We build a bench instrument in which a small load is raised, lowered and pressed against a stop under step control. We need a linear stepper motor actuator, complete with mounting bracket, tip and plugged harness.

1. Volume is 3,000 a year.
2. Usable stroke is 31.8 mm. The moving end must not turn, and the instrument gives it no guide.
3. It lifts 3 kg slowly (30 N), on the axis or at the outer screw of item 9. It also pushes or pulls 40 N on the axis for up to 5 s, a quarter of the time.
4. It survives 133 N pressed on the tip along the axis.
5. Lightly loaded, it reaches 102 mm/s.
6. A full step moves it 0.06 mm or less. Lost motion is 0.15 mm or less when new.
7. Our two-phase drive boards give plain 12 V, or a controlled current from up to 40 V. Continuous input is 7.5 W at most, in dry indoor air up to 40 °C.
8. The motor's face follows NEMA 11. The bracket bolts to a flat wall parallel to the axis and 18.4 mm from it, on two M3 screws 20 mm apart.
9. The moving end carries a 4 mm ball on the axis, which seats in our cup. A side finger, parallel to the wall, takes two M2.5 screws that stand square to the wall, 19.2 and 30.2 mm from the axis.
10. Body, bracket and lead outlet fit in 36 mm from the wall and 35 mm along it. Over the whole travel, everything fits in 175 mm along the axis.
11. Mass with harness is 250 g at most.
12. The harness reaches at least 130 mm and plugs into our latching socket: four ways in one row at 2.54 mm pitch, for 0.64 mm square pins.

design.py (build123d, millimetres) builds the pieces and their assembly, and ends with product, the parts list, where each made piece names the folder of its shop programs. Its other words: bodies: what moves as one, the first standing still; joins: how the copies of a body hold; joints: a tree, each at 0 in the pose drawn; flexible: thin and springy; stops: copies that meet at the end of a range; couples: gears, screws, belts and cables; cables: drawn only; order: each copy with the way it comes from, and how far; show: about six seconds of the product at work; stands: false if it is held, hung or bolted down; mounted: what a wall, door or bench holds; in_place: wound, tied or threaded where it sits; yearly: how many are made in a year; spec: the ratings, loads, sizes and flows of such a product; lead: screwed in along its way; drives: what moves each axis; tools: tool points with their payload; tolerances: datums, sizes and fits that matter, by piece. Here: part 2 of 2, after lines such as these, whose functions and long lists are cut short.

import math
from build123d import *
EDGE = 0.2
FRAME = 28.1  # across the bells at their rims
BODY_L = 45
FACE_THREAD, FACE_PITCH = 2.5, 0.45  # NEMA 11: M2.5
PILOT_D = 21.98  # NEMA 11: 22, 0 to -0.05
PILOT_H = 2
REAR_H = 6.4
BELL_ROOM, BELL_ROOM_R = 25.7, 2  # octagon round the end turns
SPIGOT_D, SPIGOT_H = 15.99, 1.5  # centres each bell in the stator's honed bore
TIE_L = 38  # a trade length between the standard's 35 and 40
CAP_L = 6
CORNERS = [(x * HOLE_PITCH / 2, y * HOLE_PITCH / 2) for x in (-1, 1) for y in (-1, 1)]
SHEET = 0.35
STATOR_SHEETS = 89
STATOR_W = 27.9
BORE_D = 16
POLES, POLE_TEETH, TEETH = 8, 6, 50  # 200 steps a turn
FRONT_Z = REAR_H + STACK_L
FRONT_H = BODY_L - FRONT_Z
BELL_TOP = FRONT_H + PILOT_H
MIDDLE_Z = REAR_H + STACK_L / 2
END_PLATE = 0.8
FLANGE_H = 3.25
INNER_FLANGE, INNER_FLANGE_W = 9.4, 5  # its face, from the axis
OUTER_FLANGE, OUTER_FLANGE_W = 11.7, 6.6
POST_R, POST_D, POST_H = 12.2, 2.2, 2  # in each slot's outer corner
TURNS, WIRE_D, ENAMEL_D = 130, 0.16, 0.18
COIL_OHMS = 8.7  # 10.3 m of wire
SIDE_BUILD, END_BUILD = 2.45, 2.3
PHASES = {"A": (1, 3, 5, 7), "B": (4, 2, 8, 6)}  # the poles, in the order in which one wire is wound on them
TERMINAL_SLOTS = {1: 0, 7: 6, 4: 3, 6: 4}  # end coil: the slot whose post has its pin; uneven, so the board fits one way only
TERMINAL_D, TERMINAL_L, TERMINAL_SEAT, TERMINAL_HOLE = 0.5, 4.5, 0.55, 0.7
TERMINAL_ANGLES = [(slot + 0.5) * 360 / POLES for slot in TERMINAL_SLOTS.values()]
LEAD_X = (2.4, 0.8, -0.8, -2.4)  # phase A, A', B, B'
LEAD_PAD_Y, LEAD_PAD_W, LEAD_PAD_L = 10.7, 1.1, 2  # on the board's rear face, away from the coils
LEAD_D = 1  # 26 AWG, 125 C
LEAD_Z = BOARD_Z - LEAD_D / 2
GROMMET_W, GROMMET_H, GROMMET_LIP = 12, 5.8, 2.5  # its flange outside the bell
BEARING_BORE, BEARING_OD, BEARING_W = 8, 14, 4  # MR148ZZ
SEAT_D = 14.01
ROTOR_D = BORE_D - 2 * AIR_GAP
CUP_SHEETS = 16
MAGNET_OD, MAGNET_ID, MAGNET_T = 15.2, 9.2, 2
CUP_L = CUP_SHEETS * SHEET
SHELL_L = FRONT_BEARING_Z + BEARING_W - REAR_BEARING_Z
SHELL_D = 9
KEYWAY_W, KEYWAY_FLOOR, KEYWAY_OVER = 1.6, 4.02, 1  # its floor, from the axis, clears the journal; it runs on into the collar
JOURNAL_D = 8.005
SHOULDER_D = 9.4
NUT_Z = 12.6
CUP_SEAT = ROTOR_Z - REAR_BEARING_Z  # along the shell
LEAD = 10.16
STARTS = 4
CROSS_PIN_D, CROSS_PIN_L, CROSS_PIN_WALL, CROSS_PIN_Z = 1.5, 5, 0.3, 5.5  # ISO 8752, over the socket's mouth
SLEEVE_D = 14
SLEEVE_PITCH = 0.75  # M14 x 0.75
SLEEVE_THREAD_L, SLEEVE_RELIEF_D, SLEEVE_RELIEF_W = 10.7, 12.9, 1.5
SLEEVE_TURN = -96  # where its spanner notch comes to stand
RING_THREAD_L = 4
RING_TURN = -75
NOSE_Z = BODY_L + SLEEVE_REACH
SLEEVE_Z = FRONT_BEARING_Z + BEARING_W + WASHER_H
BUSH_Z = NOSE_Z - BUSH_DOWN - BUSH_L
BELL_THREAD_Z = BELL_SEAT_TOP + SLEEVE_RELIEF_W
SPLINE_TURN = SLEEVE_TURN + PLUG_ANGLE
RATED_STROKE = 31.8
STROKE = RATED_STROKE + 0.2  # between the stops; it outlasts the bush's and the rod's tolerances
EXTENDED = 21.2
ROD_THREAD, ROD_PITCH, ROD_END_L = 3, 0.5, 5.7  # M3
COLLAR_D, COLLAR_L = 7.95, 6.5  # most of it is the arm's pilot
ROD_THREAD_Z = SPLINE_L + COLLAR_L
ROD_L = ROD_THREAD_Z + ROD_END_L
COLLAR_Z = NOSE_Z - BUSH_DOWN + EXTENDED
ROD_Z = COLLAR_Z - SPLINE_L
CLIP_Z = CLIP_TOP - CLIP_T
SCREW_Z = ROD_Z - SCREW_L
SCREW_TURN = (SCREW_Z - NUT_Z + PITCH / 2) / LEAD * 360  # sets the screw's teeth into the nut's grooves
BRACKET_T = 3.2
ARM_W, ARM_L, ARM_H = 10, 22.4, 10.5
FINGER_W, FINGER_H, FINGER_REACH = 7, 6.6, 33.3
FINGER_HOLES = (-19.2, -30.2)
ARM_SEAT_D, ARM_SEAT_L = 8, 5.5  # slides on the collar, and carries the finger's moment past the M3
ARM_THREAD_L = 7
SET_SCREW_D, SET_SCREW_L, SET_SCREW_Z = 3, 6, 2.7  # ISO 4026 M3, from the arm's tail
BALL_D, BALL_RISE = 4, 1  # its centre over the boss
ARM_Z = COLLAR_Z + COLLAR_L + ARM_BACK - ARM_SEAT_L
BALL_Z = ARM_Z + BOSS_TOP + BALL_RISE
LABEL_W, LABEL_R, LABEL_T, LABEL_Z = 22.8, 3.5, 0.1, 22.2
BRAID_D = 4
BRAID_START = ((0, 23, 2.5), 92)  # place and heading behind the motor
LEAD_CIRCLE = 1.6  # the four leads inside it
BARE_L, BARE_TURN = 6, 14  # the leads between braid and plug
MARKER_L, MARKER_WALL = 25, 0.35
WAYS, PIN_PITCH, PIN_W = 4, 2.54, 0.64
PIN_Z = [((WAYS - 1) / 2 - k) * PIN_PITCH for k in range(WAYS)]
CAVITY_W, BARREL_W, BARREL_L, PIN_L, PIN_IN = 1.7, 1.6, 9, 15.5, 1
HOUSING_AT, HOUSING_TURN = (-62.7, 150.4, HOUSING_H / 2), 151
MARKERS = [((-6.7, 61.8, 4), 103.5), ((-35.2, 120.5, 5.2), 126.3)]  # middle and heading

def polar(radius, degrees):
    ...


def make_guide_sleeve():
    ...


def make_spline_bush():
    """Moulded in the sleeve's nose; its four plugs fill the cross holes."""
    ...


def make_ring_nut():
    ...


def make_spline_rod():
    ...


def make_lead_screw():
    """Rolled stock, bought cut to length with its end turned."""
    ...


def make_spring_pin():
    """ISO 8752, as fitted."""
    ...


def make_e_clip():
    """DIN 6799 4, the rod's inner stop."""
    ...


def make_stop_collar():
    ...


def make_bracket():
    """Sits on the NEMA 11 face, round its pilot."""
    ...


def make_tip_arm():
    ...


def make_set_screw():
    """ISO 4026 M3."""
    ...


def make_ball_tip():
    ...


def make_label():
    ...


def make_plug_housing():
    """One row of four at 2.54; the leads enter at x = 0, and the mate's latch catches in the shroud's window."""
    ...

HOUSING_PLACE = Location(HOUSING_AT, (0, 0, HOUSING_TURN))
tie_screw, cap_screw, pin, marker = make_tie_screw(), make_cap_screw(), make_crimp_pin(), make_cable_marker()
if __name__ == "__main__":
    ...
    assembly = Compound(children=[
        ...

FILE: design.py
        # The sleeve is screwed down until the wave washer is flat and backed off 30 degrees; the ring nut locks it against the pilot
        Location((0, 0, SLEEVE_Z), (0, 0, SLEEVE_TURN)) * make_guide_sleeve(),  # Guide sleeve-1
        Location((0, 0, BUSH_Z), (0, 0, SPLINE_TURN)) * make_spline_bush(),  # Spline bush-1
        Location((0, 0, BODY_L + PILOT_H), (0, 0, RING_TURN)) * make_ring_nut(),  # Ring nut-1
        Location((0, 0, SCREW_Z), (0, 0, SCREW_TURN)) * make_lead_screw(),  # Lead screw-1
        Location((0, 0, ROD_Z), (0, 0, SPLINE_TURN)) * make_spline_rod(),  # Spline rod-1
        Location((0, 0, ROD_Z + CROSS_PIN_Z), (0, 0, SPLINE_TURN)) * Rot(0, 90, 0) * make_spring_pin(),  # Spring pin-1
        Location((0, 0, ROD_Z + CLIP_Z)) * make_e_clip(),  # E-clip-1
        Location((0, 0, COLLAR_Z)) * make_stop_collar(),  # Stop collar-1
        Location((0, 0, BODY_L)) * make_bracket(),  # Bracket-1
        *[Location((x, y, BODY_L + BRACKET_T)) * cap_screw for x, y in CORNERS],  # Bracket screw
        # The arm is screwed down to the collar and turned back, less than a turn, until a gauge holds the finger parallel to the flange; the set screw locks it
        Location((0, 0, ARM_Z)) * make_tip_arm(),  # Tip arm-1
        Location((0, COLLAR_D / 2 + SET_SCREW_L, ARM_Z + SET_SCREW_Z), (-90, 0, 0)) * make_set_screw(),  # Set screw-1
        Location((0, 0, BALL_Z)) * make_ball_tip(),  # Ball tip-1
        Location((0, -STATOR_W / 2, LABEL_Z), (90, 0, 0)) * make_label(),  # Label-1
        HOUSING_PLACE * make_plug_housing(),  # Plug housing-1
        *[HOUSING_PLACE * Location((PIN_IN, 0, z)) * pin for z in PIN_Z],  # Crimp pin
        *[Location(at, (0, 0, heading)) * marker for at, heading in MARKERS],  # Cable marker
    ])


def copies(piece, count):
    return [f"{piece}-{k + 1}" for k in range(count)]


def thread(male, d, pitch, start, end):
    return {"male": male, "d": d, "pitch": pitch, "from": list(start), "to": list(end)}


def bell_tolerances(*more):
    seat, spigot = [SEAT_D / 2, 0, -SPIGOT_H / 2], [SPIGOT_D / 2, 0, -SPIGOT_H / 2]
    return {"datums": [[0, -(FRAME + BELL_ROOM) / 4, 0], spigot],
            "features": [{"at": spigot, "size": "js6"}, {"at": seat, "size": [-0.01, 0.001], "position": 0.025, "ra": 0.8}, *more]}


def harness_way():
    """Points and headings along the braid, from behind the motor to the plug."""
    way = [BRAID_START]
    for (x, y, z), heading in MARKERS:
        dx, dy = polar(MARKER_L / 2, heading)
        way += [((x - dx, y - dy, z), heading), ((x + dx, y + dy, z), heading)]
    return [*way, (tuple((HOUSING_PLACE * Pos(-BARE_L)).position), HOUSING_TURN - BARE_TURN)]


def way_point(at, heading, across=0.0, up=0.0):
    dx, dy = polar(across, heading - 90)
    return ["frame", [at[0] + dx, at[1] + dy, at[2] + up], [*polar(1, heading), 0]]


def lead(k, colour):
    """From its pad on the board, through the grommet and the braid, to its pin."""
    x, y = LEAD_X[k], LEAD_PAD_Y
    across, up = polar(LEAD_CIRCLE / 2, 45 - 90 * k)
    pin_end = (HOUSING_PLACE * Pos(PIN_IN, 0, PIN_Z[k])).position
    return {"d": LEAD_D, "finish": colour, "through": [way_point((x, y, LEAD_Z), 90), way_point((x, FRAME / 2 + GROMMET_LIP + 0.3, LEAD_Z), 90),
                                                       *[way_point(at, heading, across, up) for at, heading in harness_way()], way_point(tuple(pin_end), HOUSING_TURN)]}


def pole_angle(pole):
    return (pole - 1) * 360 / POLES


def wire(*points):
    return {"d": ENAMEL_D, "finish": "copper", "through": [["frame", [*polar(radius, angle), z]] for radius, angle, z in points]}


def crossover(start, end, radius):
    """A phase's wire, laid over the front end turns from one of its poles to the next."""
    top, turn = FRONT_Z + END_PLATE + END_BUILD, (pole_angle(end) - pole_angle(start) + 180) % 360 - 180
    return wire(*[(radius, pole_angle(start) + turn * k / 8, top + (2 * ENAMEL_D if 0 < k < 8 else 0)) for k in range(9)])


def phase_end(pole, angle):
    """From a phase's first or last coil to its terminal pin."""
    z = REAR_H - (POST_H + FLANGE_H) / 2
    return wire((OUTER_FLANGE - 0.5, (pole_angle(pole) + angle) / 2, z), (POST_R, angle, z))


STATOR, CUPS, COILS = copies("Stator lamination", STATOR_SHEETS), copies("Rotor lamination", 4 * CUP_SHEETS), copies("Coil", POLES)
ROTOR_STACK = [*CUPS[:CUP_SHEETS], "Ring magnet-1", *CUPS[CUP_SHEETS:-CUP_SHEETS], "Ring magnet-2", *CUPS[-CUP_SHEETS:]]
PINS, TERMINALS, LINERS = copies("Crimp pin", WAYS), copies("Terminal pin", WAYS), copies("Slot liner", POLES)
UP, DOWN = [0, 0, 1], [0, 0, -1]
BEARING = "ball bearing MR148ZZ, 8 x 14 x 4, shielded, radial play MC5 (0.013 to 0.020)"

product = {
    "name": "Captive stepper linear actuator, 28 mm, with bracket and tip arm",
    "yearly": 3000,
    "pieces": {
        "Rear bell": {"folder": "rear_bell", "material": "aluminium A380", "finish": "black paint"},
        "Front bell": {"folder": "front_bell", "material": "aluminium A380", "finish": "black paint",
                       "threads": [thread(False, SLEEVE_D, SLEEVE_PITCH, (0, 0, BELL_TOP), (0, 0, BELL_THREAD_Z)), *[thread(False, FACE_THREAD, FACE_PITCH, (x, y, FRONT_H), (x, y, 0)) for x, y in CORNERS]]},
        "Stator lamination": {"folder": "stator_lamination", "material": "electrical steel M270-35A", "finish": "blackened steel"},
        "Coil insulator": {"folder": "coil_insulator", "material": "PA6-GF30", "finish": "white plastic"},
        "Slot liner": {"folder": "slot_liner", "material": "PET", "finish": "white plastic"},
        "Coil": {"bought": f"enamelled copper wire {WIRE_D} mm, class B, wound to a coil of {TURNS} turns, {COIL_OHMS} ohm, 0.28 A", "material": "copper", "finish": "copper", "grams": 1.9},
        "Terminal pin": {"bought": f"bobbin terminal pin {TERMINAL_D} x {TERMINAL_L}, tinned", "material": "phosphor bronze", "finish": "tin", "grams": 0.008},
        "Winding board": {"folder": "winding_board", "material": "FR4", "finish": "green"},
        "Lead grommet": {"folder": "lead_grommet", "material": "silicone", "finish": "grey rubber"},
        "Tie screw": {"bought": f"motor tie screw M2.5x{TIE_L}, cross-recessed pan head to JIS B1111, class 8.8", "material": "bolt steel 23MnB4", "finish": "zinc steel", "grams": 1.5,
                      "threads": [thread(True, FACE_THREAD, FACE_PITCH, (0, 0, 10 - TIE_L), (0, 0, -TIE_L))]},
        "Rotor shell": {"folder": "rotor_shell", "material": "brass C360", "finish": "brass"},
        "Drive nut": {"folder": "drive_nut", "material": "PPS-GF40", "finish": "#d8cfb4 plastic"},
        "Rotor lamination": {"folder": "rotor_lamination", "material": "electrical steel M270-35A", "finish": "steel"},
        "Ring magnet": {"bought": f"ring magnet {MAGNET_OD} x {MAGNET_ID} x {MAGNET_T}, magnetised along, neodymium N42SH, 150 C", "material": "neodymium magnet", "finish": "nickel", "grams": 1.7},
        "Bearing inner ring": {"bought": BEARING, "material": "bearing steel", "finish": "ground steel", "grams": 0.6},
        "Bearing outer ring": {"bought": BEARING, "material": "bearing steel", "finish": "ground steel", "grams": 1.4},
        "Wave washer": {"bought": "wave spring washer for a 14 mm bearing, 13.7 x 11.2 x 0.35, free height 0.63, 40 N", "material": "spring steel", "finish": "bright steel", "grams": 0.1, "flexible": True},
        "Guide sleeve": {"folder": "guide_sleeve", "material": "aluminium 6061-T6", "finish": "black anodised",
                         "threads": [thread(True, SLEEVE_D, SLEEVE_PITCH, (0, 0, SLEEVE_THREAD_L), (0, 0, 0))]},
        "Spline bush": {"folder": "spline_bush", "material": "acetal (POM)", "finish": "white plastic"},
        "Ring nut": {"folder": "ring_nut", "material": "free-cutting steel 11SMnPb30", "finish": "blackened steel",
                     "threads": [thread(False, SLEEVE_D, SLEEVE_PITCH, (0, 0, 0), (0, 0, RING_THREAD_L))]},
        "Lead screw": {"bought": "rolled acme lead screw 3/16 in, lead 0.400 in, 4 starts, cut to length, one end turned", "material": "stainless steel 303", "finish": "stainless steel", "grams": 5},
        "Spring pin": {"bought": f"slotted spring pin ISO 8752 {CROSS_PIN_D} x {CROSS_PIN_L}, heavy duty, 1.58 kN", "material": "spring steel", "finish": "oiled spring steel", "grams": 0.04, "flexible": True},
        "Spline rod": {"folder": "spline_rod", "material": "stainless steel 303", "finish": "stainless steel",
                       "threads": [thread(True, ROD_THREAD, ROD_PITCH, (0, 0, ROD_THREAD_Z), (0, 0, ROD_L))]},
        "E-clip": {"bought": "DIN6799 4", "finish": "blackened steel", "flexible": True},
        "Stop collar": {"folder": "stop_collar", "material": "stainless steel 303", "finish": "stainless steel"},
        "Bracket": {"folder": "bracket", "material": "aluminium 6061-T6", "finish": "satin aluminium"},
        "Bracket screw": {"bought": f"ISO4762 M2.5x{CAP_L}", "finish": "stainless steel"},
        "Tip arm": {"folder": "tip_arm", "material": "aluminium 6061-T6", "finish": "satin aluminium",
                    "threads": [thread(False, ROD_THREAD, ROD_PITCH, (0, 0, ARM_SEAT_L), (0, 0, ARM_SEAT_L + ARM_THREAD_L)),
                                thread(False, SET_SCREW_D, ROD_PITCH, (0, ARM_L / 2, SET_SCREW_Z), (0, ARM_SEAT_D / 2, SET_SCREW_Z))]},
        "Set screw": {"bought": f"ISO4026 M{SET_SCREW_D}x{SET_SCREW_L}", "finish": "blackened steel"},
        "Ball tip": {"bought": "tooling ball 4 mm with a 2.5 mm stem, hardened stainless", "material": "stainless steel 420", "finish": "chrome", "grams": 0.4},
        "Label": {"folder": "label", "material": "PET", "finish": "white plastic"},
        "Plug housing": {"bought": "latching plug housing, 4 ways in one row, 2.54 mm pitch, 3 A", "material": "PBT-GF30 V0", "finish": "black plastic", "grams": 1.1},
        "Crimp pin": {"bought": "crimp pin contact 0.64 mm square for 26 AWG, 3 A", "material": "phosphor bronze", "finish": "tin", "grams": 0.1},
        "Cable marker": {"bought": "heat-shrink cable marker sleeve 4 x 25", "material": "polyolefin", "finish": "white plastic", "grams": 0.1},
    },
    "bodies": {
        "frame": ["Rear bell-1"],
        "rotor": ["Rotor shell-1", "Drive nut-1", *ROTOR_STACK, *copies("Bearing inner ring", 2)],
        "rod": ["Lead screw-1", "Spline rod-1", "Spring pin-1", "E-clip-1", "Stop collar-1", "Tip arm-1", "Set screw-1", "Ball tip-1"],
    },
    # Medium threadlocker secures the tie screws, the bracket's screws and the arm's set screw; that one is tightened to 0.6 N m
    "joins": [
        # The strip has a bonding varnish within its thickness. The die stacks the sheets, and each stack is baked on an expanding mandrel.
        # The stator is gauged to its length, +-0.2, by a sheet more or less.
        *[[a, b, "glue"] for a, b in zip(STATOR, STATOR[1:])],
        *[[c, i, "linked"] for c in COILS for i in copies("Coil insulator", 2)],
        *[[t, "Coil insulator-1", "glue"] for t in TERMINALS],  # set in their posts with epoxy before winding
        *[[t, "Winding board-1", "solder"] for t in TERMINALS],
        ["Drive nut-1", "Rotor shell-1", "overmould"],
        # Epoxy for 150 C; while it cures, a comb in the tooth gaps holds all four cups in step
        *[[c, "Rotor shell-1", "glue"] for c in ROTOR_STACK],
        *[[r, "Rotor shell-1", "press"] for r in copies("Bearing inner ring", 2)],
        ["Spline bush-1", "Guide sleeve-1", "overmould"],
        ["Lead screw-1", "Spline rod-1", "glue"],  # the same epoxy, cured in a vee that holds both in line
        ["Spring pin-1", "Spline rod-1", "press"],
        ["E-clip-1", "Spline rod-1", "snap"],
        ["Stop collar-1", "Spline rod-1", "press"],
        ["Ball tip-1", "Tip arm-1", "glue"],
        ["Label-1", STATOR[STATOR_SHEETS // 2], "glue"],  # it sticks to every sheet under it
        *[[p, "Plug housing-1", "snap"] for p in PINS],
    ],
    "joints": [
        {"name": "stroke", "type": "slide", "on": "frame", "moves": "rod", "at": [0, 0, NOSE_Z], "axis": UP, "range": [-EXTENDED, STROKE - EXTENDED]},
        {"name": "rotor", "type": "hinge", "on": "frame", "moves": "rotor", "at": [0, 0, MIDDLE_Z], "axis": UP},
    ],
    "stops": [
        {"joint": "stroke", "at": -EXTENDED, "between": ["Stop collar-1", "Spline bush-1"]},
        {"joint": "stroke", "at": STROKE - EXTENDED, "between": ["E-clip-1", "Spline bush-1"]},
    ],
    "couples": [{"follows": "rotor", "drive": "stroke", "ratio": -360 / LEAD, "between": ["Drive nut-1", "Lead screw-1"], "starts": STARTS}],
    # Screw and spline both run in PTFE grease. At a friction of 0.10 to 0.15, 30 N asks 65 to 77 N mm of the rotor and 40 N asks 87 to 103.
    # Hot and stepping slowly, the rotor pulls out at 85 N mm on 12 V, at 90 on 0.28 A and at 115 on 0.4 A; it holds 140 on 12 V.
    # A load on the finger leans on bush and nut, 62 apart: 30 N gives each 15 N sideways, asks 8 N mm more, and at full stroke
    # bends the screw's spigot with 125 MPa and the rod's neck with 165; with their notches both stay under 0.7 of the fatigue limit.
    "drives": [{"joint": "stroke", "by": [STATOR[STATOR_SHEETS // 2], CUPS[2 * CUP_SHEETS]], "rated": 30, "peak": 40, "speed": 102, "brake": False}],
    "tools": [{"on": "Ball tip-1", "at": [0, 0, BALL_Z + BALL_D / 2], "payload_kg": 3}],
    # Supply: the host's two reversing bridges. They always chop up to 40 V to a controlled current; plain 12 V would drive 0.34 A through a cold phase, 8.3 W in all.
    # The current is 0.26 A rms a phase at most: 6.7 W in the hot copper. At the full 7.5 W the winding settles at 115 C.
    # Peak thrust and every 3 kg lift take 0.4 A, for 5 s and in all a quarter of the time at most, with 0.2 A in between; 0.2 A holds the payload at rest.
    # No brake, encoder or sensor. The host's stop circuit halts the steps and keeps the holding current; without current a load runs the screw back.
    # Phase A, one wire on coils 1, 3, 5 and 7, each second one reversed, 34.8 ohm: pins 1 and 2, red and red-white leads.
    # Phase B, one wire on coils 4, 2, 8 and 6, likewise: pins 3 and 4, green and green-white leads.
    "cables": [
        *[lead(k, colour) for k, colour in enumerate(("#c0303a plastic", "#e0a0a4 plastic", "#2f8a48 plastic", "#9cc8a4 plastic"))],
        {"d": BRAID_D, "finish": "black fabric", "through": [way_point(at, heading) for at, heading in harness_way()]},  # a sleeve round the four leads
        *[crossover(a, b, radius) for poles, radius in zip(PHASES.values(), (INNER_FLANGE + 0.8, OUTER_FLANGE - 0.7)) for a, b in zip(poles, poles[1:])],
        *[phase_end(pole, angle) for pole, angle in zip(TERMINAL_SLOTS, TERMINAL_ANGLES)],
    ],
    "order": [
        # The motor is built nose down, so the wave washer lies in the front bell until the bearing shuts it in; the sleeve later pushes it into the seat
        {"put": ["Front bell-1"]},
        {"put": ["Wave washer-1"], "from": DOWN, "travel": 10},
        {"group": "stator", "steps": [
            {"put": STATOR[:1]},
            *[{"put": [s], "from": UP, "travel": 5} for s in STATOR[1:]],
            {"put": LINERS, "from": UP, "travel": 35},
            {"put": ["Coil insulator-1"], "from": DOWN, "travel": 10},
            {"put": ["Coil insulator-2"], "from": UP, "travel": 10},
            {"put": TERMINALS, "from": DOWN, "travel": 8},
            *[{"put": [c], "in_place": "wound"} for c in COILS],
            {"put": ["Winding board-1"], "from": DOWN, "travel": 10},
            {"put": ["Lead grommet-1"], "from": [0, 1, 0], "travel": 10},  # slid along the leads onto the board's tongue
        ]},
        {"put": ["@stator"], "from": DOWN, "travel": 15},
        {"group": "rotor", "steps": [
            {"put": ["Rotor shell-1"]},
            {"put": ["Drive nut-1"], "from": UP, "travel": 25},  # moulded in place
            *[{"put": [s], "from": UP, "travel": 35} for s in ROTOR_STACK],
            {"put": ["Bearing inner ring-1", "Bearing outer ring-1"], "from": DOWN, "travel": 10},
            {"put": ["Bearing inner ring-2", "Bearing outer ring-2"], "from": UP, "travel": 10},
        ]},
        {"put": ["@rotor"], "from": DOWN, "travel": 45},
        {"put": ["Rear bell-1"], "from": DOWN, "travel": 15},
        {"put": copies("Tie screw", 4), "from": DOWN, "travel": 45},
        {"group": "guide", "steps": [
            {"put": ["Guide sleeve-1"]},
            {"put": ["Spline bush-1"], "from": UP, "travel": 12},  # moulded in place
            {"put": ["Ring nut-1"], "from": DOWN, "travel": 15},
        ]},
        # Pin and collar are pressed on aside, so their force never passes through the bearings
        {"group": "rod", "steps": [
            {"put": ["Spline rod-1"]},
            {"put": ["Lead screw-1"], "from": DOWN, "travel": 12},
            {"put": ["Spring pin-1"], "from": [*polar(1, SPLINE_TURN), 0], "travel": 10},
            {"put": ["E-clip-1"], "from": [-1, 0, 0], "travel": 10},
            {"put": ["@guide"], "from": UP, "travel": 80},
            {"put": ["Stop collar-1"], "from": UP, "travel": 15},
        ]},
        {"put": ["@rod"], "from": UP, "travel": 50, "lead": LEAD, "at": [0, 0, NUT_Z]},
        {"put": ["Label-1"], "from": [0, -1, 0], "travel": 10},
        {"put": ["Bracket-1"], "from": UP, "travel": 75},
        {"put": copies("Bracket screw", 4), "from": UP, "travel": 15},
        {"group": "arm", "steps": [{"put": ["Tip arm-1"]}, {"put": ["Ball tip-1"], "from": UP, "travel": 8}]},
        {"put": ["@arm"], "from": UP, "travel": 15},
        {"put": ["Set screw-1"], "from": [0, 1, 0], "travel": 10},
        # The markers slide on from the harness's free end and are shrunk; the pins are crimped to the leads, then latched in
        *[{"put": [f"Cable marker-{k + 1}"], "from": [*polar(1, heading), 0], "travel": 30} for k, (_, heading) in enumerate(MARKERS)],
        {"put": ["Plug housing-1"], "from": UP, "travel": 20},
        {"put": PINS, "from": [*polar(-1, HOUSING_TURN), 0], "travel": 22},
    ],
    "show": [
        {"move": {"stroke": STROKE - EXTENDED}, "seconds": 1},
        {"move": {"stroke": -10}, "seconds": 1.5},
        {"move": {"stroke": STROKE - EXTENDED}, "seconds": 1.5},
        {"move": {"stroke": -10}, "seconds": 1.2},
        {"move": {"stroke": 0}, "seconds": 0.8},
    ],
    "stands": False,  # the bracket's flange is bolted to its instrument
    "mounted": ["Bracket-1"],
    "spec": {
        "grams": 205,
        "volts": 40,  # at most, chopped to the set current
        "watts": 7.5,  # at most; at 0.26 A rms a phase the hot copper takes 6.7
        "hot": {c: 115 for c in COILS},  # a rise of 75 C in air of 40 C
        "work": [{"drive": "rotor", "by": "motor", "out": "stroke", "travel": RATED_STROKE, "newtons": 30, "rated": 85}],
        "mates": [["Front bell-1", "NEMA 11"]],
        "loads": [{"on": "Ball tip-1", "newtons": 133, "way": DOWN, "at": [0, 0, BALL_Z + BALL_D / 2]},
                  {"on": "Tip arm-1", "newtons": 30, "way": DOWN, "at": [(ARM_W - FINGER_W) / 2, FINGER_HOLES[1], ARM_Z + ARM_H]}],  # rated thrust at the finger
    },
    # The air gap rests on these. The least spigot and the largest rotor leave 0.062 a side. Off that come the seat's position, 0.013, and its play, 0.010,
    # the bearing's run-out, 0.013, the seat's growth when hot, 0.005, and 0.005 for the honed bore's straightness and the ground rotor's run-out: 0.016 is left.
    "tolerances": {
        "Rear bell": bell_tolerances(),
        "Front bell": bell_tolerances({"at": [PILOT_D / 2, 0, FRONT_H + PILOT_H / 2], "size": [-0.03, 0.02], "position": 0.05}),
        "Stator lamination": {"features": [{"at": [0, 0, SHEET / 2], "d": BORE_D, "size": "H6"}]},
        "Rotor lamination": {"features": [{"at": [0, 0, SHEET / 2], "d": ROTOR_D, "size": "h6"}]},
        "Rotor shell": {"general": "ISO 2768-fH", "datums": [[SHOULDER_D / 2 - 0.3, 0, BEARING_W], [JOURNAL_D / 2, 0, BEARING_W / 2]],
                        "features": [*[{"at": [JOURNAL_D / 2, 0, z], "size": [-0.004, 0.005], "position": 0.025, "ra": 0.8} for z in (BEARING_W / 2, SHELL_L - BEARING_W / 2)],
                                     {"at": [-SHELL_D / 2, 0, CUP_SEAT + CUP_L], "size": "h7", "position": 0.025},
                                     *[{"at": [KEYWAY_FLOOR + EDGE, way * KEYWAY_W / 2, CUP_SEAT + CUP_L / 2], "place": 0.01} for way in (1, -1)]]},
    },
}
